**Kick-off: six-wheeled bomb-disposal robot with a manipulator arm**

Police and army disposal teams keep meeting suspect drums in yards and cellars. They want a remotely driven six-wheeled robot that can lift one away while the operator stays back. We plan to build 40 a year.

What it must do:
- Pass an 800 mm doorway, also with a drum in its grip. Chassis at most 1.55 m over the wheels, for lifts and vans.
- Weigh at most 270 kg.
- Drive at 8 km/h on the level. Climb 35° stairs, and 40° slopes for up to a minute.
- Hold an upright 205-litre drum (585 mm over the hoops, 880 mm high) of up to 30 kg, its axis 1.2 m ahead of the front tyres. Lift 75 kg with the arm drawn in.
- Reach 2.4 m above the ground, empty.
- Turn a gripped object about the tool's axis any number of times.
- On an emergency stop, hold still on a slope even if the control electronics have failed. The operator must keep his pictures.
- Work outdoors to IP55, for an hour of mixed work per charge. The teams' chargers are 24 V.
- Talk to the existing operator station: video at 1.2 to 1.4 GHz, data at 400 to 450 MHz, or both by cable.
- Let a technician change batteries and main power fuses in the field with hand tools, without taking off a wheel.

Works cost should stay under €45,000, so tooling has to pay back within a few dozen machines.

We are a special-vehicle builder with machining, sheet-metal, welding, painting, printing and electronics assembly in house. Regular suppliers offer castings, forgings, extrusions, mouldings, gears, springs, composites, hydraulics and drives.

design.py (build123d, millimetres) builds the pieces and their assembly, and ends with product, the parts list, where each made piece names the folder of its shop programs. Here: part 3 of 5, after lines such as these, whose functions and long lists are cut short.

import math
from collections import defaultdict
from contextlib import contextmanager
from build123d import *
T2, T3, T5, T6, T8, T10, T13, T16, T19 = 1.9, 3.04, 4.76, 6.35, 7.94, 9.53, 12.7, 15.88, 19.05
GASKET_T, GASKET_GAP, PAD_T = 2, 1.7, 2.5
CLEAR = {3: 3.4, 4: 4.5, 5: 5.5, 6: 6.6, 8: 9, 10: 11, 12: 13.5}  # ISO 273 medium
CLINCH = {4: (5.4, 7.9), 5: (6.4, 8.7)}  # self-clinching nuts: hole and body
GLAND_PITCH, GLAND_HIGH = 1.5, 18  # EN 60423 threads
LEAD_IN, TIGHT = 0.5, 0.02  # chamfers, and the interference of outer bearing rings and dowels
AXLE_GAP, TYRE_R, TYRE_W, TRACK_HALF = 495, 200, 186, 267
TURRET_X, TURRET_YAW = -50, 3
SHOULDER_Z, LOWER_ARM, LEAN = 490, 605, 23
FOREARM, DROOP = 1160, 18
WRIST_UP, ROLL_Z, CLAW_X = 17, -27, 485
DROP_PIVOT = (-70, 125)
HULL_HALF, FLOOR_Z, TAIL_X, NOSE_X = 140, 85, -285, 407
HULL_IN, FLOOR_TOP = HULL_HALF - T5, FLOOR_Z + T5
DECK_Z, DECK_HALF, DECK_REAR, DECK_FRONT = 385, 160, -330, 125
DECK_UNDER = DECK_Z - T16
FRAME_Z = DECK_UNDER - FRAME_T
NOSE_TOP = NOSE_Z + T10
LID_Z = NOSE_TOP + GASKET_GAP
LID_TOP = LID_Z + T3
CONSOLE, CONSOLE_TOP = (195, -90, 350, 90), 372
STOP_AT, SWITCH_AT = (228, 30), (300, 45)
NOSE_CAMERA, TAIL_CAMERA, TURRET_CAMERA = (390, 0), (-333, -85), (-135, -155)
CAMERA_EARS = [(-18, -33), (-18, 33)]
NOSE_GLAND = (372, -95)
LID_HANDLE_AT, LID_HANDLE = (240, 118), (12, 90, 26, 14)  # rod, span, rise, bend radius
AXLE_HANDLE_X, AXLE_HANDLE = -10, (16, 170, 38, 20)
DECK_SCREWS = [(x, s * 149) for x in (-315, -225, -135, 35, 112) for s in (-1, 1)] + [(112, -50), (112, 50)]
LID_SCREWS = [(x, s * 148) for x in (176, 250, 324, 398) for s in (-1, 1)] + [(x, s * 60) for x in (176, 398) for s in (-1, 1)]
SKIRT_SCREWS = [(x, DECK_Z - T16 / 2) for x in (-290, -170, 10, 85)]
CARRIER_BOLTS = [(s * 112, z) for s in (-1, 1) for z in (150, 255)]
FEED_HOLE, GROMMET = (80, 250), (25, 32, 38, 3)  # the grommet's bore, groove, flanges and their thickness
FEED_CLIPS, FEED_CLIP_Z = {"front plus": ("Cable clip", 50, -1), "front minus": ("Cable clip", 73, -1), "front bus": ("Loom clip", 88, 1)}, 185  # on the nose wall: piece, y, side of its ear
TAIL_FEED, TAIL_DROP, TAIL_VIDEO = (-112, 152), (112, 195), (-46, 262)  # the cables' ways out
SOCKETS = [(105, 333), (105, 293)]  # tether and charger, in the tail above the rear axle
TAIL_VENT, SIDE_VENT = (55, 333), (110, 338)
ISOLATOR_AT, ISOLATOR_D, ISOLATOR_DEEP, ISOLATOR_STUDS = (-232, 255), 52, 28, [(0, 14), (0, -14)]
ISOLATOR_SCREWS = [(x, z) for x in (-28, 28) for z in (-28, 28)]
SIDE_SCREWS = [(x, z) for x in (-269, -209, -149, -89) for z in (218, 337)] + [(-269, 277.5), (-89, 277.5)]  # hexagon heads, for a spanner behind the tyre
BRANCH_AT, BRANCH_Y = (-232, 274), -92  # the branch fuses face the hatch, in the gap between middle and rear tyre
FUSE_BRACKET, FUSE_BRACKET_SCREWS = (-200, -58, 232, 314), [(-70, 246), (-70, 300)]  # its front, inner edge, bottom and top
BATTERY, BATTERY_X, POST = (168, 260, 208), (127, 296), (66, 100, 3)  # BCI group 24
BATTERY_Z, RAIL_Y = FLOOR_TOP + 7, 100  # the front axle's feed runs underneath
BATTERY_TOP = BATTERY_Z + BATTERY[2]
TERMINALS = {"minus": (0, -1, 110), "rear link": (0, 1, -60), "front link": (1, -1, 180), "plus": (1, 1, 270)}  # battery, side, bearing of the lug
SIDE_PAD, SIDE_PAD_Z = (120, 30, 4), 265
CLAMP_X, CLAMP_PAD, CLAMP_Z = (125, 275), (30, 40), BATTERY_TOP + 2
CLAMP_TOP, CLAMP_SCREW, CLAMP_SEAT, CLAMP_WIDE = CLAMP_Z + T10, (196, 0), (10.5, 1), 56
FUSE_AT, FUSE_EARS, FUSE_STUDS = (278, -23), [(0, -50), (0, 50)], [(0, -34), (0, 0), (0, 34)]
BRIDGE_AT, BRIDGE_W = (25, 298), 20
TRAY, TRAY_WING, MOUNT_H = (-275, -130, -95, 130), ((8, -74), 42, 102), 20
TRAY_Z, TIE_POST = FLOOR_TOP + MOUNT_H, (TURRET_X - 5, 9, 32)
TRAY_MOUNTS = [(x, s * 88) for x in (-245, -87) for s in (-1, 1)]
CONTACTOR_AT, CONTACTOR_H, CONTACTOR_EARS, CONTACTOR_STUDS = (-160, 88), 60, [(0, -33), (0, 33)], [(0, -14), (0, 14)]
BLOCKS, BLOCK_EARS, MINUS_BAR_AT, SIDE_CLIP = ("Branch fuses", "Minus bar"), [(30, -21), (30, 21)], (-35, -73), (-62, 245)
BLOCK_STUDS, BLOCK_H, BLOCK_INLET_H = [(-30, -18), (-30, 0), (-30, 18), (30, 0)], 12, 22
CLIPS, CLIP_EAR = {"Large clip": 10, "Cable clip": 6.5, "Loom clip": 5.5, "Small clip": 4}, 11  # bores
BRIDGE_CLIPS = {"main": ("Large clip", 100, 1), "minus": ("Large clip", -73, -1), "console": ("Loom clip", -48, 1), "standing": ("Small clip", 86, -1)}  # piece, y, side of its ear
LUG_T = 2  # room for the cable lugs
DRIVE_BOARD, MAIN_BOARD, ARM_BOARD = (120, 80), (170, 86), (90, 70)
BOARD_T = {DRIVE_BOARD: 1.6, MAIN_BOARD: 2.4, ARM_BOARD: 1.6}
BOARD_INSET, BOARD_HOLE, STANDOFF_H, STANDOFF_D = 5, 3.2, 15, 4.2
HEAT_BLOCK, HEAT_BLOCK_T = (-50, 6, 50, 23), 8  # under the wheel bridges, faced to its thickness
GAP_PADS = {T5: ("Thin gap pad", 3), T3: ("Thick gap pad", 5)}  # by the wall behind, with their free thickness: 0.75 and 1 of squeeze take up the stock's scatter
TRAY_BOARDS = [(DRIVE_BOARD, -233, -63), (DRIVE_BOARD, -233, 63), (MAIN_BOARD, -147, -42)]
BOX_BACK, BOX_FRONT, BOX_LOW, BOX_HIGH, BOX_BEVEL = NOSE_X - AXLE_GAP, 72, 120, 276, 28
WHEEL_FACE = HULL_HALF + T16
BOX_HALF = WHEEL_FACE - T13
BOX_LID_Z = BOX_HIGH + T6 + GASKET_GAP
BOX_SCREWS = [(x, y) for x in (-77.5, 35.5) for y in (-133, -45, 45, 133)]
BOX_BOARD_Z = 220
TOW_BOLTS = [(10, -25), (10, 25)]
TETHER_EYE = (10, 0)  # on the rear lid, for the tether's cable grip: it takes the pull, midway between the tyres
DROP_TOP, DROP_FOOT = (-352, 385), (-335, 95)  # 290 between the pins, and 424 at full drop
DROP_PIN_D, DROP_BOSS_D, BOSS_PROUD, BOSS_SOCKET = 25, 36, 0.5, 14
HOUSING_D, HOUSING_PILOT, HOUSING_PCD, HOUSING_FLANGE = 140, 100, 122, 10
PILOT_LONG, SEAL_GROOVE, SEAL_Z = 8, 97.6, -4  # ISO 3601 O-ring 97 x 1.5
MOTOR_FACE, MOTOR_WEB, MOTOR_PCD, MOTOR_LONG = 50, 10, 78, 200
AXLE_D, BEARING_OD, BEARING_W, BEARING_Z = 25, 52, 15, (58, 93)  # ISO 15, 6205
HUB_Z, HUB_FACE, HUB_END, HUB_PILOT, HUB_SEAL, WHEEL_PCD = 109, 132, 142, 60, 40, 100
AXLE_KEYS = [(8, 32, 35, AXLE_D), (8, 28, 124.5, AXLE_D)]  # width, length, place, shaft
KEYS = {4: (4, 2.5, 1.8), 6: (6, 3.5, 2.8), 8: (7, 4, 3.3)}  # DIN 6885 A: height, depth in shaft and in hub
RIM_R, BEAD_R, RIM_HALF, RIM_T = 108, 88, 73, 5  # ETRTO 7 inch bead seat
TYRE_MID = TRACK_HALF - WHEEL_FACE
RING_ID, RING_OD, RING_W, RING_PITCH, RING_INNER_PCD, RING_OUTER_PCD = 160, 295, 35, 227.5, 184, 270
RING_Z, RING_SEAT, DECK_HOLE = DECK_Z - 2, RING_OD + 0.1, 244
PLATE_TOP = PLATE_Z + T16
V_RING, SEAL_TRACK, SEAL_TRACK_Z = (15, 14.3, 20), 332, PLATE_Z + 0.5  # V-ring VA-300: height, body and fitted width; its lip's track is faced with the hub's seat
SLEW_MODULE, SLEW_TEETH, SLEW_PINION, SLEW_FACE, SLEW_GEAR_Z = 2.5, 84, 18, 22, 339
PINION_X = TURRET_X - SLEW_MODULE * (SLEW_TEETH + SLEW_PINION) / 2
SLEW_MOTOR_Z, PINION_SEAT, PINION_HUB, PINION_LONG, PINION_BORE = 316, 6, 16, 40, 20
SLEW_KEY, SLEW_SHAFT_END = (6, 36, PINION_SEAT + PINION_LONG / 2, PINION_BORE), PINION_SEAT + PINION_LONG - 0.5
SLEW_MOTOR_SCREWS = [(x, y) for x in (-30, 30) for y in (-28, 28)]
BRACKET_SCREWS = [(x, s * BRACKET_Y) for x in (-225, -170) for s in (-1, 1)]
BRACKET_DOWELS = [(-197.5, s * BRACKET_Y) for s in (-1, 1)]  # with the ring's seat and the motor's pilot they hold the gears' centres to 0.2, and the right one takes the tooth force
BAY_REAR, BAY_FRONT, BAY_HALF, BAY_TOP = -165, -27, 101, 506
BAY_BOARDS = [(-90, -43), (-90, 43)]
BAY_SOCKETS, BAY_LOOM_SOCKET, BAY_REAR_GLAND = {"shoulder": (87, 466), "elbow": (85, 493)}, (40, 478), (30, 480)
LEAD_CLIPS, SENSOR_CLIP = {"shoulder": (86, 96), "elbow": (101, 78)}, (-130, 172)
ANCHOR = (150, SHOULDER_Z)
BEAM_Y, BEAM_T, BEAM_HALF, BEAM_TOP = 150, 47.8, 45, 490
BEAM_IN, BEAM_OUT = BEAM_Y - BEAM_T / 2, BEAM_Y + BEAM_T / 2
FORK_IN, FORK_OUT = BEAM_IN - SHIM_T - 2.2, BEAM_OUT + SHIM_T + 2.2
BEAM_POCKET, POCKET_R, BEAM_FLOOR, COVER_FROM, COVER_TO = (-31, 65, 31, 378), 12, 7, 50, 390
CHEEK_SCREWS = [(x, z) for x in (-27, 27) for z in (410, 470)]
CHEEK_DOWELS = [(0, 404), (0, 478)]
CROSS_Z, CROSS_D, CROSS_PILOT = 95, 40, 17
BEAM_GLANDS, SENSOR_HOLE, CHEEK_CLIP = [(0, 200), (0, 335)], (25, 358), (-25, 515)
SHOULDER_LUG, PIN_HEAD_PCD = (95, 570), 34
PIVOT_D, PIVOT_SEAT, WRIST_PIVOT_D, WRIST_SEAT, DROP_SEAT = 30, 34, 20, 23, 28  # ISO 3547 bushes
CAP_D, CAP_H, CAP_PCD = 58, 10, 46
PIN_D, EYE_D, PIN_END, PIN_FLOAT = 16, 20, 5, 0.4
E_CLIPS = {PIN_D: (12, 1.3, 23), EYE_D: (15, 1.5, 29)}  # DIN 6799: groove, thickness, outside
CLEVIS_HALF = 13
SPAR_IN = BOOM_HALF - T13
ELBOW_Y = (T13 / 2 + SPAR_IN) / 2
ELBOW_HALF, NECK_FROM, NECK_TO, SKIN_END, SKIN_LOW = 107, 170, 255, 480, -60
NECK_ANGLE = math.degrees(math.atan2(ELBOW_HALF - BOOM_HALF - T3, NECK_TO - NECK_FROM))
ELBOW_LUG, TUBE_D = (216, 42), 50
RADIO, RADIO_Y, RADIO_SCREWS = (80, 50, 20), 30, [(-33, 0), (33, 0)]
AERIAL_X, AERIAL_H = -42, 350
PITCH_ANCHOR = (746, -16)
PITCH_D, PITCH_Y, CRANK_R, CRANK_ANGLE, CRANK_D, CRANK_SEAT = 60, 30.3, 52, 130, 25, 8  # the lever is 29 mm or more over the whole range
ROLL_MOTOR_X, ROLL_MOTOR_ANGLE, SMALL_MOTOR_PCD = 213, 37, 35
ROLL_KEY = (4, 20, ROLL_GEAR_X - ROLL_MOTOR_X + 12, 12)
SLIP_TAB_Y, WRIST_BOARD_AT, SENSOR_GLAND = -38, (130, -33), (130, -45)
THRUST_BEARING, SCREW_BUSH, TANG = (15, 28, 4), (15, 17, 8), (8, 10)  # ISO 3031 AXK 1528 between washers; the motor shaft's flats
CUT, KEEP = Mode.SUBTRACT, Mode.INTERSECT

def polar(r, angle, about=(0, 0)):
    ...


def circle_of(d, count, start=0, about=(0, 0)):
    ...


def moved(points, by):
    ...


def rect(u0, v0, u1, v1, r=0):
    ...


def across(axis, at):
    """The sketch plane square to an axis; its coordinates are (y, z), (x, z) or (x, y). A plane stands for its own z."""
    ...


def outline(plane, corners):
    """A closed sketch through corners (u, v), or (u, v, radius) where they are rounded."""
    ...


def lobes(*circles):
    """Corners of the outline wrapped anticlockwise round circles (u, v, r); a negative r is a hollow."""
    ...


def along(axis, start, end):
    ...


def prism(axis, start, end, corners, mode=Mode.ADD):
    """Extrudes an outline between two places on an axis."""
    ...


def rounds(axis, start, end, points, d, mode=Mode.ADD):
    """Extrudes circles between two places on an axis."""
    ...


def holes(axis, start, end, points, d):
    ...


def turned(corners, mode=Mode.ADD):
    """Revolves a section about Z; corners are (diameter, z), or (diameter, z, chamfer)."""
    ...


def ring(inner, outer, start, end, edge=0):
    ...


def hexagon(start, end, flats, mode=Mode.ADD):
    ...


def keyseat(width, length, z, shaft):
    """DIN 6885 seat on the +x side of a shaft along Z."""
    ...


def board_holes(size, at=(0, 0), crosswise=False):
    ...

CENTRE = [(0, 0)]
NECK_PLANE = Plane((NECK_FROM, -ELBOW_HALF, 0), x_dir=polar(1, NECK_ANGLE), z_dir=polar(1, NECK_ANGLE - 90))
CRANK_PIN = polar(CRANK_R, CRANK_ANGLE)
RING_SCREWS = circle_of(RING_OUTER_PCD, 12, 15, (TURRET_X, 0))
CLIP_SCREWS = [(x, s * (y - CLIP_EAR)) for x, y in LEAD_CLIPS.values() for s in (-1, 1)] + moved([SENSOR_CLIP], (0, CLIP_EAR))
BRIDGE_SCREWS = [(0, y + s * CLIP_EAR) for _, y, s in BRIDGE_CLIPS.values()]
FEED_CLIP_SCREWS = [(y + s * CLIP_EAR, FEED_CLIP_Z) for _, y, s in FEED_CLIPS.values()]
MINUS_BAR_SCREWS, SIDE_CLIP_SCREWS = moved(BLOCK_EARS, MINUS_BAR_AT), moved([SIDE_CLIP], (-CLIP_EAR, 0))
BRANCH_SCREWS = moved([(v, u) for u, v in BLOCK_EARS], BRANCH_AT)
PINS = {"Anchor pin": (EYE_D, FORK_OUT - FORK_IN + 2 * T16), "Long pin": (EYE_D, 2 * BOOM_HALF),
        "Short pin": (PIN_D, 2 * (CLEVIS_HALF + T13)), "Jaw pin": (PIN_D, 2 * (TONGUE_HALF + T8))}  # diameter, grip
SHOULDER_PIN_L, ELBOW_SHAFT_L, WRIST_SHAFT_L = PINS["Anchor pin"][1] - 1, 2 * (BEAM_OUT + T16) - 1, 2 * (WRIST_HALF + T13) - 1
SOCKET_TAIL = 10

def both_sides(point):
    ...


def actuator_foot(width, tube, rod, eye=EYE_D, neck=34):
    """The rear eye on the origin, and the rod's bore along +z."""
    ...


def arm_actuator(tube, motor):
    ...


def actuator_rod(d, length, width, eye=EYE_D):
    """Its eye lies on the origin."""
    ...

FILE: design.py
def make_elbow_actuator():
    return arm_actuator(480, 335)


def make_elbow_rod():
    return actuator_rod(22, 455, 51)


def make_pitch_actuator():
    with BuildPart() as case:
        turned([(0, 30), (PITCH_D, 30, 2), (PITCH_D, 210, 6), (32, 210), (32, 280, 3), (0, 280)])
        actuator_foot(PITCH_D, 280, 20)
    return case.part


def make_pitch_rod():
    return actuator_rod(20, 300, 2 * CLEVIS_HALF - 0.5, CRANK_D)


def make_drop_actuator():
    with BuildPart() as case:
        rounds("z", 48, 266, CENTRE, 36)
        rounds("z", 48, 176, [(0, 48)], 50)
        prism("z", 48, 76, rect(-26, -24, 26, 75, 20))
        actuator_foot(2 * CLEVIS_HALF - 0.5, 266, 20, PIN_D, 50)
    return case.part


def make_drop_rod():
    return actuator_rod(20, 220, 2 * CLEVIS_HALF - 0.5, PIN_D)


def gear_motor(length, boss):
    with BuildPart() as motor:
        turned([(0, -length), (41, -length, 1), (41, -51), (42, -51), (42, 0, 0.4), (boss, 0), (boss, 2.5), (12.1, 2.5), (12.1, -12), (0, -12)])
        holes("z", 0, -8, circle_of(SMALL_MOTOR_PCD, 4), 4)
    return motor.part


def make_roll_motor():
    return gear_motor(136, 26)


def make_roll_motor_shaft():
    with BuildPart() as shaft:
        turned([(0, -11.9), (11.99, -11.9), (11.99, 32, LEAD_IN), (0, 32)])
        keyseat(*ROLL_KEY)
    return shaft.part


def make_grip_motor():
    return gear_motor(110, THRUST_BEARING[1])


def make_grip_motor_shaft():
    end = 4 + TANG[1]
    with BuildPart() as shaft:
        turned([(0, -11.9), (12, -11.9), (12, end, LEAD_IN), (0, end)])
        for side in (-1, 1):
            prism("z", 4, end, rect(-6, side * TANG[0] / 2, 6, side * 7), CUT)
    return shaft.part


def make_slip_ring():
    with BuildPart() as stator:
        rounds("z", -26, -1, CENTRE, 22)
        prism("z", -12, -10, lobes((0, 0, 13), (SLIP_TAB_Y, 0, 6)))
        holes("z", -12, -10, [(SLIP_TAB_Y, 0)], CLEAR[4])
        holes("z", -16, 0, CENTRE, 12.05)
    return stator.part


def make_slip_ring_rotor():
    with BuildPart() as rotor:
        rounds("z", -15.9, 10, CENTRE, 11.95)
    return rotor.part


def taper_track(bore, outer, width, cup):
    return outer - 0.36 * (outer - bore), outer - 0.12 * (outer - bore)


def make_taper_cup(size):
    small, large = taper_track(*size)
    with BuildPart() as cup:
        turned([(small, 0), (size[1], 0, LEAD_IN), (size[1], size[3]), (large, size[3])])
    return cup.part


def make_taper_cone(size):
    bore, _, width, cup = size
    small, large = (d - 0.06 for d in taper_track(*size))
    with BuildPart() as cone:
        turned([(bore, 0), (bore + 8, 0), (bore + 8, 1), (small + (large - small) / cup, 1), (large, cup), (bore + 13, cup + 2), (bore + 13, width), (bore, width, LEAD_IN)])
    return cone.part


def make_ring(inner, outer, width):
    with BuildPart() as plain:
        ring(inner, outer, 0, width)
    return plain.part


def make_shaft_seal(inner, outer):
    with BuildPart() as seal:
        turned([(inner, 0), (outer, 0), (outer, 7), (outer - 3, 7), (outer - 3, 2), (inner + 3, 2), (inner + 3, 6), (inner, 6), (inner, 5), (inner + 1, 3), (inner, 1)])
    return seal.part


def make_housing_seal():
    """As squeezed in its groove."""
    with BuildPart() as seal:
        ring(SEAL_GROOVE, HOUSING_PILOT, SEAL_Z - 0.85, SEAL_Z + 0.85, 0.35)
    return seal.part


def make_turret_seal():
    """Stretched 9 % on to the slewing ring, and drawn as fitted: the turret plate presses its lip back 5 mm from a free width of 25."""
    high, body, fitted = V_RING
    outside, lip = RING_OD + 2 * high, fitted + 0.3
    with BuildPart() as seal:
        turned([(RING_OD, 0), (RING_OD + high, 0), (outside, body - 2), (RING_OD + 7, body - 1), (outside, fitted - 1.2), (outside - 1, lip), (outside - 4, lip), (RING_OD, body)])
    return seal.part


def make_feed_grommet():
    bore, groove, flange, lip = GROMMET
    panel = T6 + T5
    with BuildPart() as grommet:
        revolve(outline(Plane.XZ, [(bore / 2, -lip, 3), (flange / 2, -lip, 2), (flange / 2, 0), (groove / 2, 0), (groove / 2, panel), (flange / 2, panel),
                                   (flange / 2, panel + lip, 2), (bore / 2, panel + lip, 3)]), Axis.Z)
    return grommet.part


def make_bush(bore, outer, length, flange):
    wall = (outer - bore) / 2
    with BuildPart() as bush:
        revolve(outline(Plane.XZ, [(bore / 2, wall - length), (outer / 2, wall - length, 0.4), (outer / 2, 0, wall), (flange / 2, 0), (flange / 2, wall), (bore / 2, wall, wall)]), Axis.Z)
    return bush.part


def make_bearing_nut():
    with BuildPart() as nut:
        turned([(30, 0), (38, 0), (45, 2), (45, 7), (30, 7)])
        with PolarLocations(22.5, 4):
            Box(4, 5, 20, mode=CUT)
    return nut.part


def make_key(width, length):
    with BuildPart() as key:
        prism("x", 0, KEYS[width][0], rect(-width / 2, -length / 2, width / 2, length / 2, width / 2))
    return key.part


def make_battery():
    posts = [(POST[0], -POST[1]), POST[:2]]
    with BuildPart() as battery:
        prism("z", 0, BATTERY[2], rect(-BATTERY[0] / 2, -BATTERY[1] / 2, BATTERY[0] / 2, BATTERY[1] / 2, 6))
        for well in (-60, 60):  # its two handles lie folded in their wells
            prism("z", BATTERY[2] - 16, BATTERY[2], rect(-50, well - 24, 50, well + 24, 6), CUT)
            rounds("x", -50, 50, [(well, BATTERY[2] - 5)], 8)
        rounds("z", BATTERY[2], BATTERY[2] + POST[2], posts, 16)
        holes("z", BATTERY[2] + POST[2], BATTERY[2] - 10, posts, 6)
    return battery.part


def make_terminal_boot():
    """The lug leaves along +x."""
    with BuildPart() as boot:
        turned([(15.5, 0), (20, 0), (20, 12, 1), (0, 12), (0, 10.5), (15.5, 10.5)])
        prism("z", POST[2], 12, rect(5.5, -7, 10, 7), CUT)
    return boot.part


def make_isolator():
    with BuildPart() as switch:
        prism("z", 0, 5, rect(-35, -35, 35, 35, 7))
        turned([(0, -ISOLATOR_DEEP), (ISOLATOR_D, -ISOLATOR_DEEP, 1), (ISOLATOR_D, 14, 3), (0, 14)])
        prism("z", 14, 30, rect(-6, -24, 6, 24, 5))
        rounds("z", -ISOLATOR_DEEP - 14, -ISOLATOR_DEEP, ISOLATOR_STUDS, 8)
        holes("z", 0, 5, ISOLATOR_SCREWS, CLEAR[4])
    return switch.part


def make_stud_block(fused):
    """One inlet in the middle, and four outlets."""
    with BuildPart() as block:
        prism("z", 0, 4, rect(-40, -28, 40, 28, 4))
        prism("z", 4, BLOCK_H - 2, rect(-39, -27, 22, 27, 3))
        rounds("z", 4, BLOCK_H, BLOCK_STUDS, 14)
        rounds("z", BLOCK_H, BLOCK_H + 11, BLOCK_STUDS, 6)
        rounds("z", 4, BLOCK_INLET_H, CENTRE, 16)
        rounds("z", BLOCK_INLET_H, BLOCK_INLET_H + 13, CENTRE, 8)
        for x, y in BLOCK_STUDS * fused:
            prism("z", BLOCK_H - 2, BLOCK_H + 5, rect(x / 2 - 6, y - 6, x / 2 + 6, y + 6, 1))
        holes("z", 0, 4, BLOCK_EARS, CLEAR[4])
    return block.part


def make_gap_pad(wall):
    """As squeezed between heat block and board."""
    with BuildPart() as pad:
        prism("z", 0, STANDOFF_H - wall - HEAT_BLOCK_T, rect(*HEAT_BLOCK, 2))
    return pad.part


def make_contactor():
    with BuildPart() as contactor:
        prism("z", 0, 4, rect(-12, -40, 12, 40, 8))
        rounds("z", 0, 56, CENTRE, 52)
        rounds("z", 56, CONTACTOR_H, CONTACTOR_STUDS, 16)
        rounds("z", CONTACTOR_H, CONTACTOR_H + 13, CONTACTOR_STUDS, 8)
        holes("z", 0, 4, CONTACTOR_EARS, CLEAR[5])
    return contactor.part


def make_main_fuse():
    with BuildPart() as holder:
        prism("z", 0, 3, rect(-10, -56, 10, 56, 4))
        prism("z", 3, 5, rect(-10, -42, 10, 42, 2))
        prism("z", 5, 9, rect(-10, -43, 10, 43, 2))
        for y in (-17, 17):
            prism("z", 9, 15, rect(-6, y - 6, 6, y + 6, 1))
        rounds("z", 9, 19, FUSE_STUDS, 6)
        holes("z", 0, 3, FUSE_EARS, CLEAR[4])
    return holder.part

def make_fuse_cover():
    """Open toward the cables."""
    half = [(44.6, 24), (44.6, 3.2), (43.1, 3.2), (42.5, 4.9), (43.1, 4.9), (43.1, 22.5)]
    with BuildPart() as cover:
        prism("x", -10, 10.2, half + [(-y, z) for y, z in half[::-1]])
        prism("x", 10.2, 11.7, rect(-44.6, 3.2, 44.6, 24))
        prism("x", -10, 1, rect(-45, 0, 45, 22.5), CUT)
    return cover.part


def make_stop_button():
    with BuildPart() as button:
        turned([(0, -30), (20, -30), (20, -14), (22, -14), (22, 0), (29, 0), (29, 6), (18, 6), (18, 10), (30, 10), (30, 20, 4), (0, 20)])
    return button.part


def make_master_switch():
    with BuildPart() as switch:
        turned([(0, -26), (21, -26), (21, -14), (22, -14), (22, 0), (44, 0), (44, 12, 3), (0, 12)])
        prism("z", 12, 32, rect(-22, -6, 22, 6, 5))
    return switch.part


def make_panel_nut(thread):
    with BuildPart() as nut:
        hexagon(0, 3, thread + 5)
        holes("z", 0, 3, CENTRE, thread)
    return nut.part


def make_clinch_nut(m):
    shank, body = CLINCH[m]
    with BuildPart() as nut:
        turned([(m, -0.9), (shank, -0.9), (shank, 0), (body, 0), (body, 2), (m, 2)])
    return nut.part


def make_breather():
    with BuildPart() as vent:
        turned([(0, -6), (12, -6), (12, 0), (15, 0), (15, 6, 1), (0, 6)])
        hexagon(0, 3, 16)
        holes("z", -6, 3, CENTRE, 6)
    return vent.part


def make_cable_clip(bore):
    with BuildPart() as clip:
        rounds("x", -5, 5, [(0, bore / 2 + 1.5)], bore + 3)
        prism("z", 0, 2, rect(-5, 0, 5, CLIP_EAR + 5, 1))
        holes("x", -5, 5, [(0, bore / 2 + 1.5)], bore)
        holes("z", 0, 2, [(0, CLIP_EAR)], CLEAR[4])
    return clip.part


def make_socket():
    with BuildPart() as socket:
        turned([(0, -12), (20, -12), (20, 0), (28, 0), (28, 3), (24, 3), (24, 16, 1), (18, 16), (18, 5), (0, 5)])
    return socket.part


def make_panel_socket(thread, coupling, high):
    with BuildPart() as socket:
        turned([(0, -SOCKET_TAIL), (thread, -SOCKET_TAIL, LEAD_IN), (thread, 0), (thread, 3), (coupling, 3), (coupling, high, LEAD_IN), (coupling - 3, high), (coupling - 3, high - 1), (0, high - 1)])
        hexagon(0, 3, max(thread, coupling) + 3)
    return socket.part


def make_tether_eye():
    with BuildPart() as eye:
        with Locations(Plane.XZ * Pos(0, 18.5)):
            Torus(14, 4)
        turned([(0, 0), (20, 0), (20, 4), (14, 9), (0, 9)])
        holes("z", 0, 12, CENTRE, 8)
    return eye.part


def make_gland(thread, bore):
    with BuildPart() as gland:
        turned([(0, -6), (thread, -6), (thread, 0), (thread + 2, 0), (thread + 2, GLAND_HIGH, 2.5), (0, GLAND_HIGH)])
        hexagon(0, 3, thread + 3)
        hexagon(6, 13, thread + 3)
        holes("z", -6, GLAND_HIGH, CENTRE, bore)
    return gland.part


def make_camera():
    with BuildPart() as camera:
        prism("x", -30, 30, rect(-25, 2, 25, 58, 7))
        prism("z", 0, 3, rect(-26, -39, -10, 39, 4))
        rounds("x", 30, 38, [(0, 30)], 40)
        holes("x", 34, 38, [(0, 30)], 32)
        holes("z", 0, 3, CAMERA_EARS, CLEAR[4])
    return camera.part


def make_wrist_camera():
    with BuildPart() as camera:
        turned([(0, -8), (20, -8), (20, 0), (58, 0, 8), (58, 64, 5), (38, 64), (38, 58), (0, 58)])
    return camera.part


def make_lens(d):
    with BuildPart() as lens:
        rounds("z", 0, 2, CENTRE, d - 0.1)
    return lens.part


def make_lamp():
    with BuildPart() as lamp:
        rounds("z", -11, 0, CENTRE, 6)
        rounds("z", 0, 8, CENTRE, 14)
        rounds("x", -14, 22, [(0, 18)], 26)
        holes("x", 19, 22, [(0, 18)], 20)
    return lamp.part


def make_pointer():
    with BuildPart() as pointer:
        rounds("z", -11, 0, CENTRE, 6)
        rounds("z", 0, 26, CENTRE, 16)
        rounds("x", -18, 22, [(0, 11)], 15)
        rounds("x", 22, 62, [(0, 11)], 9)
    return pointer.part


def make_angle_sensor():
    with BuildPart() as sensor:
        turned([(0, 0), (CAP_D, 0), (CAP_D, 4, 1), (36, 4), (36, 16, 2), (0, 16)])
        holes("z", 0, 4, circle_of(CAP_PCD, 3, 90), CLEAR[4])
    return sensor.part


def make_radio():
    with BuildPart() as radio:
        prism("z", 0, RADIO[2], rect(-RADIO[0] / 2, -RADIO[1] / 2, RADIO[0] / 2, RADIO[1] / 2, 3))
        holes("z", 0, 9, RADIO_SCREWS, 4)
    return radio.part


def make_aerial():
    with BuildPart() as aerial:
        turned([(0, -8), (20, -8), (20, 0), (50, 0), (50, 14, 3), (26, 14), (26, 60), (40, 66), (40, 250), (16, 275), (12, AERIAL_H, 3), (0, AERIAL_H)])
    return aerial.part


def make_knob(d, thread, stud):
    with BuildPart() as knob:
        turned([(0, -stud), (thread, -stud), (thread, 0), (0.45 * d, 0), (0.45 * d, 14), (d, 14, 1), (d, 26, 3), (0, 26)])
        holes("z", 14, 26, circle_of(1.15 * d, 6), 0.3 * d)
    return knob.part


def make_rubber_mount():
    with BuildPart() as mount:
        rounds("z", 0, MOUNT_H, CENTRE, 20)
        holes("z", 0, 8, CENTRE, 6)
        holes("z", MOUNT_H, MOUNT_H - 8, CENTRE, 6)
    return mount.part


def make_post(m, height, flats):
    with BuildPart() as post:
        hexagon(0, height, flats)
        rounds("z", -2 * m, 0, CENTRE, m)
        holes("z", height, height - 9, CENTRE, m)
    return post.part


def make_round(d, length):
    with BuildPart() as plain:
        rounds("z", 0, length, CENTRE, d)
    return plain.part


def make_e_clip(groove, t, outside):
    with BuildPart() as clip:
        ring(groove, outside, 0, t)
        prism("z", 0, t, rect(0, -0.42 * groove, outside, 0.42 * groove), CUT)
    return clip.part


SCREW_KINDS = {"Cap screw": "ISO4762", "Button screw": "ISO7380", "Sunk screw": "ISO10642", "Bolt": "ISO4017", "Set screw": "ISO4026"}
CAP_HEADS = {3: (5.5, 2.5), 4: (7, 3), 5: (8.5, 4), 6: (10, 5), 8: (13, 6), 10: (16, 8), 12: (18, 10)}
BUTTON_HEADS = {3: (5.7, 2), 4: (7.6, 2.5), 5: (9.5, 3), 6: (10.5, 4), 8: (14, 5), 10: (17.5, 6)}
LOCK_NUTS = {4: (7, 3.2, 5), 6: (10, 5.2, 7), 8: (13, 6.8, 9.2), 10: (16, 8.4, 11.4), 20: (30, 18, 24)}


def make_screw(kind, m, length):
    with BuildPart() as screw:
        turned([(0, -length), (m, -length, 0.1 * m), (m, 0), (0, 0)])
        if kind == "Cap screw":
            turned([(0, 0), (CAP_HEADS[m][0], 0), (CAP_HEADS[m][0], m, 0.1 * m), (0, m)])
            hexagon(0.45 * m, m, CAP_HEADS[m][1], CUT)
        elif kind == "Button screw":
            head, key = BUTTON_HEADS[m]
            turned([(0, 0), (head, 0), (head, 0.08 * m), (0.85 * head, 0.3 * m), (0.45 * head, 0.55 * m), (0, 0.55 * m)])
            hexagon(0.15 * m, m, key, CUT)
        elif kind == "Sunk screw":
            turned([(0, 0), (2.24 * m, 0), (m, -0.62 * m), (0, -0.62 * m)])
            hexagon(-0.45 * m, 0, BUTTON_HEADS[m][1], CUT)
        elif kind == "Bolt":
            hexagon(0, 0.64 * m, LOCK_NUTS[m][0])
        else:
            hexagon(-0.45 * m, 0, m / 2, CUT)
    return screw.part


def make_pod_screw():
    with BuildPart() as screw:
        turned([(0, -13), (0.7, -13), (3.5, -10.2), (3.5, 0), (6.6, 0), (6.6, 2.9, 1.1), (0, 2.9)])
    return screw.part


def make_lock_nut(m):
    flats, body, height = LOCK_NUTS[m]
    with BuildPart() as nut:
        hexagon(0, body, flats)
        turned([(0, body), (0.94 * flats, body), (0.8 * flats, height), (0, height)])
        holes("z", 0, height, CENTRE, m)
    return nut.part


# ---------------------------------------------------------------- places and order of assembly

def spot(axis, at, point=(0, 0), sign=1):
    """A place whose z points along an axis, or against it."""
    plane = across(axis, at)
    return Plane(plane.from_local_coords(point), plane.x_dir, along(axis, 0, sign)).location


def spots(axis, at, points, sign=1):
    return [spot(axis, at, point, sign) for point in points]


def point(frame, x, y, z):
    return [round(v, 3) for v in (frame * Pos(x, y, z)).position]


def heading(frame, x, y, z):
    return [round(v, 6) for v in (frame * Pos(x, y, z)).position - frame.position]


HULL = Pos(0, 0, 0)
FRONT_AXLE, REAR_AXLE = Pos(AXLE_GAP, 0, 0), Pos(-AXLE_GAP, 0, 0) * Rot(0, 0, 180)
TURRET = Pos(TURRET_X, 0, 0) * Rot(0, 0, TURRET_YAW)
LOWER = TURRET * Pos(0, 0, SHOULDER_Z) * Rot(0, -LEAN, 0)
FORE = LOWER * Pos(0, 0, LOWER_ARM) * Rot(0, LEAN + DROOP, 0)
WRIST = FORE * Pos(FOREARM, 0, 0) * Rot(0, -WRIST_UP, 0)
CLAW = WRIST * Pos(CLAW_X, 0, ROLL_Z)
BRANCH_BLOCK = spot("y", BRANCH_Y, BRANCH_AT, -1) * Rot(0, 0, 90)
UP, DOWN, AHEAD, BEHIND, LEFT, RIGHT = (0, 0, 1), (0, 0, -1), (1, 0, 0), (-1, 0, 0), (0, 1, 0), (0, -1, 0)
SIDES = {"right": -1, "left": 1}
JAWS = {side: CLAW * Rot(90 - 90 * s, 0, 0) for side, s in SIDES.items()}
NECK_PLANES = {-1: NECK_PLANE, 1: Plane((NECK_FROM, ELBOW_HALF, 0), x_dir=polar(1, -NECK_ANGLE), z_dir=polar(1, -NECK_ANGLE - 90))}
WHEELS = {f"{row} {side} wheel": (carrier, spot("y", s * WHEEL_FACE, (x, TYRE_R), s))
          for row, carrier, x in (("front", "hull", AXLE_GAP), ("middle", "hull", 0), ("rear", "rear carrier", -AXLE_GAP)) for side, s in SIDES.items()}
# Each actuator: its pieces, then body and place of its foot and of its rod's eye
ACTUATORS = {"drop": ("Drop", "hull", Pos(DROP_TOP[0], 0, DROP_TOP[1]), "rear carrier", Pos(DROP_FOOT[0], 0, DROP_FOOT[1]))}
for side, s in SIDES.items():
    ACTUATORS[f"{side} pitch"] = ("Pitch", "forearm", FORE * Pos(PITCH_ANCHOR[0], s * PITCH_Y, PITCH_ANCHOR[1]), "wrist", WRIST * Pos(CRANK_PIN[0], s * PITCH_Y, CRANK_PIN[1]))
    ACTUATORS[f"{side} shoulder"] = ("Shoulder", "turret", TURRET * Pos(ANCHOR[0], s * BEAM_Y, ANCHOR[1]), "lower arm", LOWER * Pos(SHOULDER_LUG[0], s * BEAM_Y, SHOULDER_LUG[1]))
    ACTUATORS[f"{side} elbow"] = ("Elbow", "turret", TURRET * Pos(ANCHOR[0], s * ELBOW_Y, ANCHOR[1]), "forearm", FORE * Pos(ELBOW_LUG[0], s * ELBOW_Y, ELBOW_LUG[1]))


def actuator_frame(name):
    """Its case's place, and its length between the pins."""
    _, _, foot, _, eye = ACTUATORS[name]
    line = eye.position - foot.position
    return Plane(foot.position, foot.y_axis.direction.cross(line), line).location, line.length


class AssemblyLine:
    """The assembly line: it keeps each copy's place and body, the joins, and the steps in their order."""

    def __init__(self):
        self.places, self.bodies, self.joins, self.order, self.tags = defaultdict(list), defaultdict(list), [], [], {}
        self.steps, self.body, self.frame = self.order, "hull", HULL

    def on(self, body, frame=None):
        self.body, self.frame = body, self.frame if frame is None else frame

    def copy(self, piece, place=HULL, body=None):
        self.places[piece].append(self.frame * place)
        name = f"{piece}-{len(self.places[piece])}"
        self.bodies[body or self.body].append(name)
        return name

    def step(self, names, way=UP, travel=60):
        """way is the side that they come from, or a list of moves from their place outward."""
        how = {"path": [heading(self.frame, *move) for move in way]} if isinstance(way, list) else {"from": heading(self.frame, *way), "travel": travel}
        self.steps.append({"put": names, **(how if self.steps else {})})

    def put(self, piece, places=HULL, way=UP, travel=60, tag=None, **joins):
        """One step; weld=, press= and so on name what the copies are joined to."""
        names = [self.copy(piece, place) for place in (places if isinstance(places, list) else [places])]
        self.step(names, way, travel)
        for kind, others in joins.items():
            self.joins += [[name, other, kind] for name in names for other in (others if isinstance(others, list) else [others])]
        self.tags[tag] = names[0]
        return names if isinstance(places, list) else names[0]

    def insert(self, piece, axis, at, points, sign=1, travel=25, then=None, **more):
        """Copies that go in along their own z; then is a further move on their way out."""
        way = along(axis, 0, sign)
        names = self.put(piece, spots(axis, at, points, sign), [tuple(way * travel), then] if then else tuple(way), travel, **more)
        return names if len(names) > 1 else names[0]

    def screw(self, kind, m, length, axis, at, points, sign=1, deep=0, then=None):
        return self.insert(f"{kind} M{m}x{length}", axis, at, points, sign, length + deep + 2, then)

    def clinch(self, m, sheet, axis, at, points, sign=-1):
        self.insert(f"Clinch nut M{m}", axis, at, points, sign, 10, press=sheet)

    def pin(self, piece, axis, middle, at, sign=1, travel=0, clip_from=90):
        """A clevis pin and its two clips."""
        d, grip = PINS[piece]
        pin = self.insert(piece, axis, middle, [at], sign, grip + 12 + travel)
        plane = across(axis, 0)
        way = plane.from_local_coords(polar(1, clip_from))
        for s in (-1, 1):
            seat = Plane(across(axis, middle + s * (grip / 2 + PIN_FLOAT + 0.02)).from_local_coords(at), -way, along(axis, 0, s))
            self.put(f"E-clip {E_CLIPS[d][0]}", seat.location, tuple(way), 22, snap=pin)

    @contextmanager
    def bench(self, name, way=UP, travel=100):
        """Builds a group aside, then brings it in."""
        steps, frame, self.steps = self.steps, self.frame, []
        yield
        steps.append({"group": name, "steps": self.steps})
        self.steps, self.frame = steps, frame
        self.step(["@" + name], way, travel)


line = AssemblyLine()
put, insert, screw = line.put, line.insert, line.screw
CAP, BUTTON, SUNK, BOLT, GRUB = SCREW_KINDS


def sided(inner, t, s):
    """The place of a plate, drawn from y = 0 to t, whose inner face lies that far to one side."""
    return Pos(0, inner if s > 0 else -inner - t, 0)


def weld_hull():
    tub = [put("Right hull half")]
    tub.append(put("Left hull half", way=LEFT, weld=tub[0]))
    for s, half in zip(SIDES.values(), tub):
        put("Battery rail", sided(RAIL_Y, T13, s), travel=300, weld=half)
        insert("Wheel pad", "y", s * HULL_HALF, [(0, TYRE_R)], s, weld=half)
        put("Drop boss", spot("y", s * HULL_IN, DROP_PIVOT, s), (0, -s, 0), weld=half)
    tail, nose = put("Tail wall", way=BEHIND, weld=tub), put("Nose wall", way=AHEAD, weld=tub)
    frames = [put("Deck frame", weld=[*tub, tail]), put("Nose frame", weld=[*tub, nose])]
    put("Glacis", weld=[*tub, *frames])
    for s in SIDES.values():
        put("Tail lug", sided(CLEVIS_HALF, T13, s), BEHIND, weld=[tail, frames[0]])


def fit_board(piece, size, place, way, tag, then=None):
    frame = line.frame
    put(piece, place, way, 40, tag)
    line.on(line.body, frame * place)
    screw(CAP, 3, 8, "z", BOARD_T[size], board_holes(size), deep=8, then=then)
    line.on(line.body, frame)


def fit_heat_block(place, wall, t, way):
    """Leads the heat of a wheel board's bridges into the wall behind it; place is the board's."""
    block = put("Heat block", place * Pos(0, 0, t - STANDOFF_H), way, 40, glue=wall)
    put(GAP_PADS[t][0], place * Pos(0, 0, t + HEAT_BLOCK_T - STANDOFF_H), way, 40, glue=block)


def weld_carrier(shell, ends):
    shell = put(shell)
    plates = [put(ends, sided(BOX_HALF, T13, s), (0, s, 0), weld=shell) for s in SIDES.values()]
    put("Axle top", Pos(0, 0, BOX_HIGH), weld=[shell, *plates])
    return shell, plates


def fit_carrier_board(tag, shell):
    place, way = spot("x", BOX_BACK + STANDOFF_H, (0, BOX_BOARD_Z)), [(20, 0, 0), (0, 0, 130)]
    fit_heat_block(place, shell, T5, way)
    fit_board("Wheel board", DRIVE_BOARD, place, way, tag, (0, 130, 0))


def fit_carriers():
    standoffs = board_holes(DRIVE_BOARD, (0, BOX_BOARD_Z))
    line.on("hull", FRONT_AXLE)
    with line.bench("front carrier", AHEAD):
        shell, _ = weld_carrier("Front shell", "End plate")
        put("Standoff", spots("x", BOX_BACK, standoffs), BEHIND, 20, press=shell)
        put("Tow plate", Pos(0, 0, BOX_LOW - T6), DOWN, 20)
        screw(BOLT, 10, 25, "z", BOX_LOW + T5, TOW_BOLTS)
        insert("Lock nut M10", "z", BOX_LOW - T6, TOW_BOLTS, -1)
    screw(BOLT, 10, 25, "x", BOX_BACK - T6, CARRIER_BOLTS, -1, 15, (0, 0, 250))
    insert("Lock nut M10", "x", BOX_BACK + T5, CARRIER_BOLTS, then=(0, 0, 200))
    put("Feed grommet", spot("x", BOX_BACK - T6, FEED_HOLE), BEHIND, 20, snap=shell)
    fit_carrier_board("front board", shell)
    line.on("hull", HULL)
    for name, (piece, y, s) in FEED_CLIPS.items():
        put(piece, spot("x", NOSE_X - T6, (y, FEED_CLIP_Z), -1) * Rot(0, 0, -90 * s), BEHIND, tag=f"{name} clip")
    screw(BUTTON, 4, 8, "x", NOSE_X - T6 - 2, FEED_CLIP_SCREWS, -1, 25, (0, 0, 250))
    insert("Feed gland", "x", TAIL_X, [TAIL_FEED], -1, tag="feed gland")
    insert("Actuator socket", "x", TAIL_X, [TAIL_DROP], -1, tag="drop socket")
    insert("Small gland", "x", TAIL_X, [TAIL_VIDEO], -1, tag="tail camera gland")
    insert("Breather", "x", TAIL_X, [TAIL_VENT], -1)
    insert("Breather", "y", HULL_HALF, [SIDE_VENT])
    fit_actuator("drop", BEHIND)
    line.pin("Short pin", "y", 0, DROP_TOP, -1, clip_from=180)
    line.on("rear carrier", REAR_AXLE)
    with line.bench("rear carrier", AHEAD, 300):
        shell, arms = weld_carrier("Rear shell", "Swing arm")
        for s in SIDES.values():
            put("Carrier lug", sided(CLEVIS_HALF, T13, s), (-1, 0, -1), weld=shell)
        for s, arm in zip(SIDES.values(), arms):
            insert("Drop bush", "y", s * BOX_HALF, [(-AXLE_GAP - DROP_PIVOT[0], DROP_PIVOT[1])], -s, press=arm)
        put("Standoff", spots("x", BOX_BACK, standoffs), BEHIND, 20, press=shell)
        insert("Feed gland", "x", BOX_BACK, [FEED_HOLE], -1, tag="carrier gland")
        fit_carrier_board("rear board", shell)
    line.on("hull", HULL)
    for s in SIDES.values():
        put("Drop shim", spot("y", s * (HULL_HALF + BOSS_PROUD), DROP_PIVOT, s), DOWN)
        insert("Drop pin", "y", s * (HULL_HALF + BOSS_PROUD - BOSS_SOCKET), [DROP_PIVOT], s, 40)
        screw(CAP, 12, 50, "y", s * (WHEEL_FACE + 3.5), [DROP_PIVOT], s)
    line.on("rear carrier")
    line.pin("Short pin", "y", 0, DROP_FOOT, -1, clip_from=270)


def fit_actuator(name, way, travel=120):
    kind = ACTUATORS[name][0]
    place, length = actuator_frame(name)
    place = line.frame.inverse() * place
    line.tags[name] = [line.copy(f"{kind} actuator", place, f"{name} case"), line.copy(f"{kind} rod", place * Pos(0, 0, length), f"{name} rod")]
    line.step(line.tags[name], way, travel)


def fit_hull_electrics():
    line.on("hull", Pos(0, 0, TRAY_Z))
    with line.bench("board tray", [(0, 0, 60), (15, 0, 0), (0, 0, 300)]):
        tray = put("Board tray")
        put("Standoff", spots("z", 0, [p for size, *at in TRAY_BOARDS for p in board_holes(size, at, True)]), DOWN, 20, press=tray)
        line.clinch(5, tray, "z", 0, moved(CONTACTOR_EARS, CONTACTOR_AT))
        line.clinch(4, tray, "z", 0, MINUS_BAR_SCREWS)
        insert("Rubber mount", "z", 0, TRAY_MOUNTS, -1)
        screw(BUTTON, 6, 10, "z", T3, TRAY_MOUNTS)
        put("Contactor", Pos(*CONTACTOR_AT, T3))
        screw(CAP, 5, 10, "z", T3 + 4, moved(CONTACTOR_EARS, CONTACTOR_AT))
        put("Minus bar", Pos(*MINUS_BAR_AT, T3))
        screw(CAP, 4, 10, "z", T3 + 4, MINUS_BAR_SCREWS)
        places = [Pos(x, y, STANDOFF_H) * Rot(0, 0, -90) for _, x, y in TRAY_BOARDS]
        fit_heat_block(places[0], tray, T3, UP)
        for (size, *_), place, piece, tag in zip(TRAY_BOARDS, places, ("Wheel board", "Drive board", "Main board"), ("middle board", "slew board", "main board")):
            fit_board(piece, size, place, UP, tag)
    line.on("hull", HULL)
    screw(BUTTON, 6, 12, "z", FLOOR_Z, TRAY_MOUNTS, -1)
    with line.bench("branch fuses", [(15, 0, 0), (0, 0, 160)]):
        bracket = put("Fuse bracket")
        line.clinch(4, bracket, "y", BRANCH_Y + T3, BRANCH_SCREWS, 1)
        put("Branch fuses", BRANCH_BLOCK, RIGHT)
        screw(CAP, 4, 10, "y", BRANCH_Y - 4, BRANCH_SCREWS, -1)
    screw(CAP, 5, 10, "x", TAIL_X + T6 + T3, FUSE_BRACKET_SCREWS)
    put("Cable clip", spot("y", -HULL_IN, SIDE_CLIP) * Rot(0, 0, 90), LEFT, tag="side clip")
    screw(BUTTON, 4, 6, "y", 2 - HULL_IN, SIDE_CLIP_SCREWS)
    insert("Tether socket", "x", TAIL_X, SOCKETS[:1], -1)
    insert("Charge socket", "x", TAIL_X, SOCKETS[1:], -1)
    insert("Isolator", "y", HULL_HALF, [ISOLATOR_AT], travel=60)
    screw(BUTTON, 4, 10, "y", HULL_HALF + 5, moved(ISOLATOR_SCREWS, ISOLATOR_AT))
    fit_camera("Drive camera", Pos(*TAIL_CAMERA, FRAME_Z) * Rot(0, 180, 0), "tail camera")


def fit_camera(piece, place, tag):
    frame = line.frame
    line.on(line.body, frame * place)
    line.tags[tag] = line.copy(piece)
    line.step([line.tags[tag], line.copy(f"{piece} window", spot("x", 34, (0, 30)))], UP, 20)
    screw(CAP, 4, 10, "z", 3, CAMERA_EARS)
    line.on(line.body, frame)


def fit_key(width, length, z, shaft, away=60):
    put(f"Key {width}x{length}", Pos(shaft / 2 - KEYS[width][1], 0, z), [(KEYS[width][1] + 0.1, 0, 0), (0, 0, away)])


def fit_hub_units():
    for wheel, (carrier, frame) in WHEELS.items():
        line.on(carrier, frame)
        with line.bench(f"{wheel} unit", UP, 170):
            housing = put("Hub housing")
            races = []
            for z, way in zip(BEARING_Z, (DOWN, UP)):
                races.append([line.copy("Wheel bearing outer", Pos(0, 0, z)), line.copy("Wheel bearing inner", Pos(0, 0, z), wheel)])
                line.step(races[-1], way, 90)
                line.joins.append([races[-1][0], housing, "press"])
                if way == DOWN:
                    line.step([line.copy("Bearing spacer", Pos(0, 0, z + BEARING_W), wheel)])
            put("Hub seal", spot("z", HUB_Z + 8, sign=-1), press=housing)
            put("Housing seal", way=DOWN, travel=10, snap=housing)
            line.on(wheel)
            with line.bench(f"{wheel} axle", DOWN, 190):
                put("Axle", press=[inner for _, inner in races])
                fit_key(*AXLE_KEYS[0], -60)
            put("Hub washer", Pos(0, 0, HUB_Z - 1), UP, 70)
            fit_key(*AXLE_KEYS[1])
            line.on(carrier)
            face = Pos(0, 0, MOTOR_FACE)
            line.tags[wheel] = [line.copy("Wheel motor", face), line.copy("Wheel motor output", face, wheel)]
            line.step(line.tags[wheel], DOWN, 70)
            screw(CAP, 6, 20, "z", MOTOR_FACE + MOTOR_WEB, circle_of(MOTOR_PCD, 4, 45))
        screw(CAP, 8, 22, "z", HOUSING_FLANGE, circle_of(HOUSING_PCD, 6, 30))
        line.on(wheel)
        put("Hub", travel=70)
        insert("Lock nut M20", "z", HUB_END, CENTRE, travel=30)


def terminal(name):
    """On a battery's lid, under one of its posts, with x along the lug."""
    k, side, bearing = TERMINALS[name]
    return Pos(BATTERY_X[k] + (1 - 2 * k) * POST[0], (1 - 2 * k) * side * POST[1], BATTERY_TOP) * Rot(0, 0, bearing + 180 * k)


def fit_batteries():
    line.on("hull", HULL)
    for side, s in SIDES.items():
        for x in BATTERY_X:
            put("Battery pad", spot("y", s * HULL_IN, (x, SIDE_PAD_Z), -s), [(0, -20 * s, 0), (BATTERY_X[1] - x, 0, 10), (0, 0, 100)], glue=f"{side.title()} hull half-1")
    put("Battery", Pos(BATTERY_X[0], 0, BATTERY_Z), [(BATTERY_X[1] - BATTERY_X[0], 0, 0), (0, 0, 260)])
    put("Battery", Pos(BATTERY_X[1], 0, BATTERY_Z) * Rot(0, 0, 180), UP, 260)
    x, top = BRIDGE_AT[0], BRIDGE_AT[1] + T13 / 2
    put("Cable bridge", Pos(x, 0, BRIDGE_AT[1]), travel=100)
    for s in SIDES.values():
        screw(BUTTON, 6, 16, "y", s * HULL_HALF, [BRIDGE_AT], s)
    for name, (piece, y, s) in BRIDGE_CLIPS.items():
        put(piece, Pos(x, y, top) * Rot(0, 0, 90 - 90 * s), tag=f"{name} clip")
    screw(BUTTON, 4, 10, "z", top + 2, moved(BRIDGE_SCREWS, (x, 0)))
    with line.bench("battery clamp", [(0, 0, 1), (97, 0, 0), (0, 0, 60)]):
        rocker = put("Battery clamp", Pos(0, 0, CLAMP_Z))
        put("Clamp pad", [Pos(x, 0, CLAMP_Z - PAD_T) for x in CLAMP_X], DOWN, 20, glue=rocker)
        put("Main fuse", Pos(*FUSE_AT, CLAMP_TOP))
        screw(CAP, 4, 10, "z", CLAMP_TOP + 3, moved(FUSE_EARS, FUSE_AT))
    line.tags["clamp screw"] = screw(GRUB, 10, 12, "z", CLAMP_TOP - CLAMP_SEAT[1] + 12, [CLAMP_SCREW])
    put("Button screw M6x12", [terminal(name) * Pos(0, 0, POST[2] + LUG_T) for name in TERMINALS], UP, 14)
    put("Terminal boot", [terminal(name) for name in TERMINALS], UP, 20)
    line.joins += [[f"Terminal boot-{n}", f"Battery-{k + 1}", "press"] for n, (k, *_) in enumerate(TERMINALS.values(), 1)]
    insert("Lock nut M6", "z", CLAMP_TOP + 9 + LUG_T, moved(FUSE_STUDS, FUSE_AT))
    put("Fuse cover", Pos(*FUSE_AT, CLAMP_TOP), UP, 30, snap="Main fuse-1")
    insert("Lock nut M8", "y", HULL_HALF - ISOLATOR_DEEP - LUG_T, moved(ISOLATOR_STUDS, ISOLATOR_AT), -1)
    insert("Lock nut M8", "z", TRAY_Z + T3 + CONTACTOR_H + LUG_T, moved(CONTACTOR_STUDS, CONTACTOR_AT))
    for block in (BRANCH_BLOCK, Pos(*MINUS_BAR_AT, TRAY_Z + T3)):
        line.on("hull", block)
        insert("Lock nut M8", "z", BLOCK_INLET_H + LUG_T, CENTRE, travel=60)
        insert("Lock nut M6", "z", BLOCK_H + LUG_T, BLOCK_STUDS, travel=60)


def fit_deck():
    line.on("hull", HULL)
    ring_place, motor = Pos(TURRET_X, 0, RING_Z), Pos(PINION_X, 0, SLEW_MOTOR_Z)
    shaft = motor * Rot(0, 0, (180 - TURRET_YAW * SLEW_TEETH) / SLEW_PINION)
    with line.bench("deck", UP, 160):
        deck = put("Deck")
        line.step([line.copy("Slewing outer ring", ring_place), line.copy("Slewing inner ring", TURRET * Pos(0, 0, RING_Z), "turret")])
        screw(CAP, 10, 40, "z", RING_Z + RING_W - 10.8, RING_SCREWS, deep=11)
        line.on("turret", TURRET)
        put("Slew gear", Pos(0, 0, SLEW_GEAR_Z), DOWN)
        screw(CAP, 10, 60, "z", SLEW_GEAR_Z, circle_of(RING_INNER_PCD, 6), -1)
        line.on("hull", HULL)
        with line.bench("slew drive", [(-40, 0, 0), (0, 0, -60)]):
            line.step([line.copy("Slew motor", motor), line.copy("Slew motor shaft", shaft, "slew pinion")])
            put("Slew bracket")
            screw(BUTTON, 8, 16, "z", SLEW_MOTOR_Z + T5, moved(SLEW_MOTOR_SCREWS, (PINION_X, 0)))
            line.on("slew pinion", shaft)
            fit_key(*SLEW_KEY)
            put("Slew pinion", Pos(0, 0, PINION_SEAT))
            put("Pinion washer", Pos(0, 0, PINION_SEAT + PINION_LONG))
            screw(BUTTON, 6, 16, "z", PINION_SEAT + PINION_LONG + 2, CENTRE)
        line.on("hull", HULL)
        insert("Dowel 8x20", "z", DECK_UNDER - T5, BRACKET_DOWELS, press=deck)
        screw(BUTTON, 8, 30, "z", DECK_Z, BRACKET_SCREWS)
        insert("Lock nut M8", "z", DECK_UNDER - T5, BRACKET_SCREWS, -1)
    screw(BUTTON, 8, 25, "z", DECK_Z, DECK_SCREWS)
    for s in SIDES.values():
        put("Skirt", sided(DECK_HALF, T3, s), (0, s, 0), 20)
        screw(BUTTON, 5, 12, "y", s * (DECK_HALF + T3), SKIRT_SCREWS, s)


def close_nose():
    line.on("hull", HULL)
    put("Nose gasket", Pos(0, 0, NOSE_TOP))
    with line.bench("nose lid"):
        lid = put("Nose lid", Pos(0, 0, LID_Z))
        console = put("Console", weld=lid)
        for s in SIDES.values():
            put("Console side", sided(CONSOLE[3] - T3, T3, s), (0, s, 0), weld=[lid, console])
        for s in SIDES.values():
            put("Lid handle", Pos(LID_HANDLE_AT[0], s * LID_HANDLE_AT[1], LID_TOP))
            screw(BUTTON, 6, 10, "z", LID_Z, [(LID_HANDLE_AT[0] + u * LID_HANDLE[1] / 2, s * LID_HANDLE_AT[1]) for u in (-1, 1)], -1)
        line.clinch(4, lid, "z", LID_Z, moved(CAMERA_EARS, NOSE_CAMERA))
        insert("Stop legend", "z", CONSOLE_TOP, [STOP_AT])
        insert("Stop button", "z", CONSOLE_TOP + 1, [STOP_AT], travel=40)
        insert("Master switch", "z", CONSOLE_TOP, [SWITCH_AT], travel=40)
        insert("Panel nut M22", "z", CONSOLE_TOP - T3, [STOP_AT, SWITCH_AT], -1, 45)
        insert("Small gland", "z", LID_TOP, [NOSE_GLAND], tag="nose camera gland")
        insert("Panel nut M12", "z", LID_Z, [NOSE_GLAND], -1)
        fit_camera("Drive camera", Pos(*NOSE_CAMERA, LID_TOP), "nose camera")
    screw(BUTTON, 5, 12, "z", LID_TOP, LID_SCREWS)


def close_chassis():
    line.on("hull", HULL)
    insert("Side gasket", "y", -HULL_HALF, CENTRE, -1)
    insert("Side hatch", "y", -HULL_HALF - GASKET_GAP, CENTRE, -1)
    screw(BOLT, 4, 10, "y", -HULL_HALF - GASKET_GAP - T3, SIDE_SCREWS, -1)
    way = [(0, 0, 6), (60, 0, 0), (0, 0, 60)]
    line.on("hull", FRONT_AXLE)
    put("Axle gasket", Pos(0, 0, BOX_HIGH + T6))
    with line.bench("front lid", way):
        put("Axle lid", Pos(0, 0, BOX_LID_Z))
        put("Axle handle", Pos(AXLE_HANDLE_X, 0, BOX_LID_Z + T5) * Rot(0, 0, 90))
        screw(BUTTON, 8, 16, "z", BOX_LID_Z, [(AXLE_HANDLE_X, s * AXLE_HANDLE[1] / 2) for s in (-1, 1)], -1)
    screw(BUTTON, 5, 12, "z", BOX_LID_Z + T5, BOX_SCREWS)
    line.on("rear carrier", REAR_AXLE)
    put("Axle gasket", Pos(0, 0, BOX_HIGH + T6))
    with line.bench("rear lid"):
        put("Rear lid", Pos(0, 0, BOX_LID_Z))
        put("Tether eye", Pos(*TETHER_EYE, BOX_LID_Z + T5))
        screw(BUTTON, 8, 12, "z", BOX_LID_Z, [TETHER_EYE], -1)
    screw(BUTTON, 5, 12, "z", BOX_LID_Z + T5, BOX_SCREWS)
    for wheel, (_, frame) in WHEELS.items():
        line.on(wheel, frame)
        line.tags[f"{wheel} tyre"] = line.copy("Tyre", Pos(0, 0, TYRE_MID))
        line.step([line.copy("Rim", Pos(0, 0, TYRE_MID)), line.tags[f"{wheel} tyre"]], UP, 200)
        screw(BOLT, 10, 16, "z", HUB_FACE + RIM_T, circle_of(WHEEL_PCD, 4, 45))

def fit_turret():
    line.on("hull", HULL)
    put("Turret seal", Pos(TURRET_X, 0, SEAL_TRACK_Z - V_RING[2]), press="Slewing outer ring-1")
    line.on("turret", TURRET)
    put("Turret hub", Pos(0, 0, RING_Z + RING_W))
    with line.bench("turret"):
        plate = put("Turret plate")
        for place in (Pos(0, -T13 / 2, 0), sided(SPAR_IN, T13, -1), sided(SPAR_IN, T13, 1)):
            put("Anchor lug", place, weld=plate)
        cheeks = {(s, y): put("Turret cheek", sided(y, T16, s), weld=plate) for y in (FORK_IN - T16, FORK_OUT) for s in SIDES.values()}
        walls = [put("Bay front", Pos(BAY_FRONT, 0, 0), weld=plate), put("Bay rear", Pos(BAY_REAR, 0, 0), weld=plate)]
        put("Bay side", [sided(BAY_HALF - T5, T5, s) for s in SIDES.values()], travel=80, weld=[plate, *walls])
        for s in SIDES.values():
            insert("Pivot bush", "y", s * FORK_IN, [(0, SHOULDER_Z)], s, 20, press=cheeks[s, FORK_IN - T16])
            insert("Pivot bush", "y", s * FORK_OUT, [(0, SHOULDER_Z)], -s, 20, press=cheeks[s, FORK_OUT])
    screw(CAP, 10, 35, "z", PLATE_TOP, circle_of(RING_INNER_PCD, 12))
    insert("Gland M20", "z", PLATE_TOP, CENTRE, tag="turret gland")
    insert("Turret socket", "x", BAY_FRONT + T10, both_sides(BAY_LOOM_SOCKET)[:1], tag="turret socket")
    insert("Arm socket", "x", BAY_FRONT + T10, [BAY_LOOM_SOCKET], tag="arm socket")
    put("Small clip", Pos(*SENSOR_CLIP, PLATE_TOP), tag="sensor clip")
    insert("Board post", "z", PLATE_TOP, [p for at in BAY_BOARDS for p in board_holes(DRIVE_BOARD, at)])
    for k, side in enumerate(SIDES):
        for joint, (x, y) in LEAD_CLIPS.items():
            insert("Actuator socket", "x", BAY_FRONT + T10, [both_sides(BAY_SOCKETS[joint])[k]], tag=f"{side} {joint} socket")
            put("Cable clip", Pos(x, SIDES[side] * y, PLATE_TOP) * Rot(0, 0, 180 * k), tag=f"{side} {joint} clip")
        insert("Small gland", "x", BAY_REAR, [both_sides(BAY_REAR_GLAND)[k]], -1, tag=f"{side} rear gland")
    screw(BUTTON, 4, 10, "z", PLATE_TOP + 2, CLIP_SCREWS)
    for at, turn, side in zip(BAY_BOARDS, (180, 0), SIDES):
        fit_board("Drive board", DRIVE_BOARD, Pos(*at, PLATE_TOP + STANDOFF_H) * Rot(0, 0, turn), UP, f"{side} board")
    fit_camera("Turret camera", Pos(*TURRET_CAMERA, PLATE_TOP) * Rot(0, 0, 180), "turret camera")


def close_pivot(at, face, pin_end, pin, cap, tag):
    """A cap on the right, and magnet and angle sensor on the left."""
    fork = line.body
    line.on(next(body for body, names in line.bodies.items() if pin in names))
    insert("Magnet", "y", pin_end - 3, [at], glue=pin)
    line.on(fork)
    for s, piece in ((-1, cap), (1, "Angle sensor")):
        put(piece, spot("y", s * face, at, s) * Rot(0, 0, 90 + 90 * s), (0, s, 0), 20, tag)
        screw(BUTTON, 4, 12, "y", s * (face + 4), circle_of(CAP_PCD, 3, 90, at), s)


def fit_lower_arm():
    line.on("lower arm", LOWER)
    with line.bench("lower arm", UP, 150):
        put("Cross bar", spot("y", 0, (0, CROSS_Z)))  # its screws are tightened once shoulder pins and elbow shaft have lined the beams up
        for side, s in SIDES.items():
            facing = Rot(0, 0, 90 - 90 * s)
            beam_copy = put(f"{side.title()} beam", facing * Pos(0, BEAM_IN, 0), (0, s, 0))
            insert("Cross bar washer", "y", s * (BEAM_IN + BEAM_FLOOR), [(0, CROSS_Z)], s, 50)
            screw(CAP, 12, 30, "y", s * (BEAM_IN + BEAM_FLOOR + 3), [(0, CROSS_Z)], s, 40)
            with line.bench(f"{side} outer cheek", (0, s, 0)):
                cheek = put("Outer cheek", sided(BEAM_OUT, T16, s))
                insert("Pivot bush", "y", s * BEAM_OUT, [(0, LOWER_ARM)], -s, press=cheek)
            with line.bench(f"{side} inner cheek", (0, -s, 0), 40):
                cheek = put("Inner cheek", sided(BEAM_IN - T16, T16, s))
                insert("Pivot bush", "y", s * (BEAM_IN - T16), [(0, LOWER_ARM)], -s, press=cheek)
            insert("Dowel 8x80", "y", s * (BEAM_Y - 40), CHEEK_DOWELS, s, 85, press=beam_copy)
            screw(BUTTON, 10, 80, "y", s * (BEAM_OUT + T16), CHEEK_SCREWS, s)
        for at, tag in zip(BEAM_GLANDS, ("lower beam gland", "upper beam gland")):
            insert("Arm gland", "y", BEAM_IN, [at], -1, tag=tag)
        insert("Small gland", "x", -BEAM_HALF, moved([SENSOR_HOLE], (BEAM_IN, 0)), -1, tag="elbow sensor gland")
        put("Small clip", spot("y", BEAM_OUT + T16, CHEEK_CLIP) * Rot(0, 0, -90), LEFT, tag="cheek clip")
        screw(BUTTON, 4, 10, "y", BEAM_OUT + T16 + 2, moved([CHEEK_CLIP], (CLIP_EAR, 0)))
    for s in SIDES.values():
        put("Pivot shim", [spot("y", s * BEAM_IN, sign=-s), spot("y", s * BEAM_OUT, sign=s)], (-1, 0, 1), 200)
        pin = put("Shoulder pin", spot("y", s * BEAM_Y, sign=s), (0, s, 0), 100)
        screw(GRUB, 8, 30, "x", PIVOT_D / 2 - 1 + 30, [(s * BEAM_Y, 0)])
    line.on("turret", TURRET)
    close_pivot((0, SHOULDER_Z), FORK_OUT + T16, BEAM_Y + SHOULDER_PIN_L / 2, pin, "Pivot cap", "shoulder sensor")
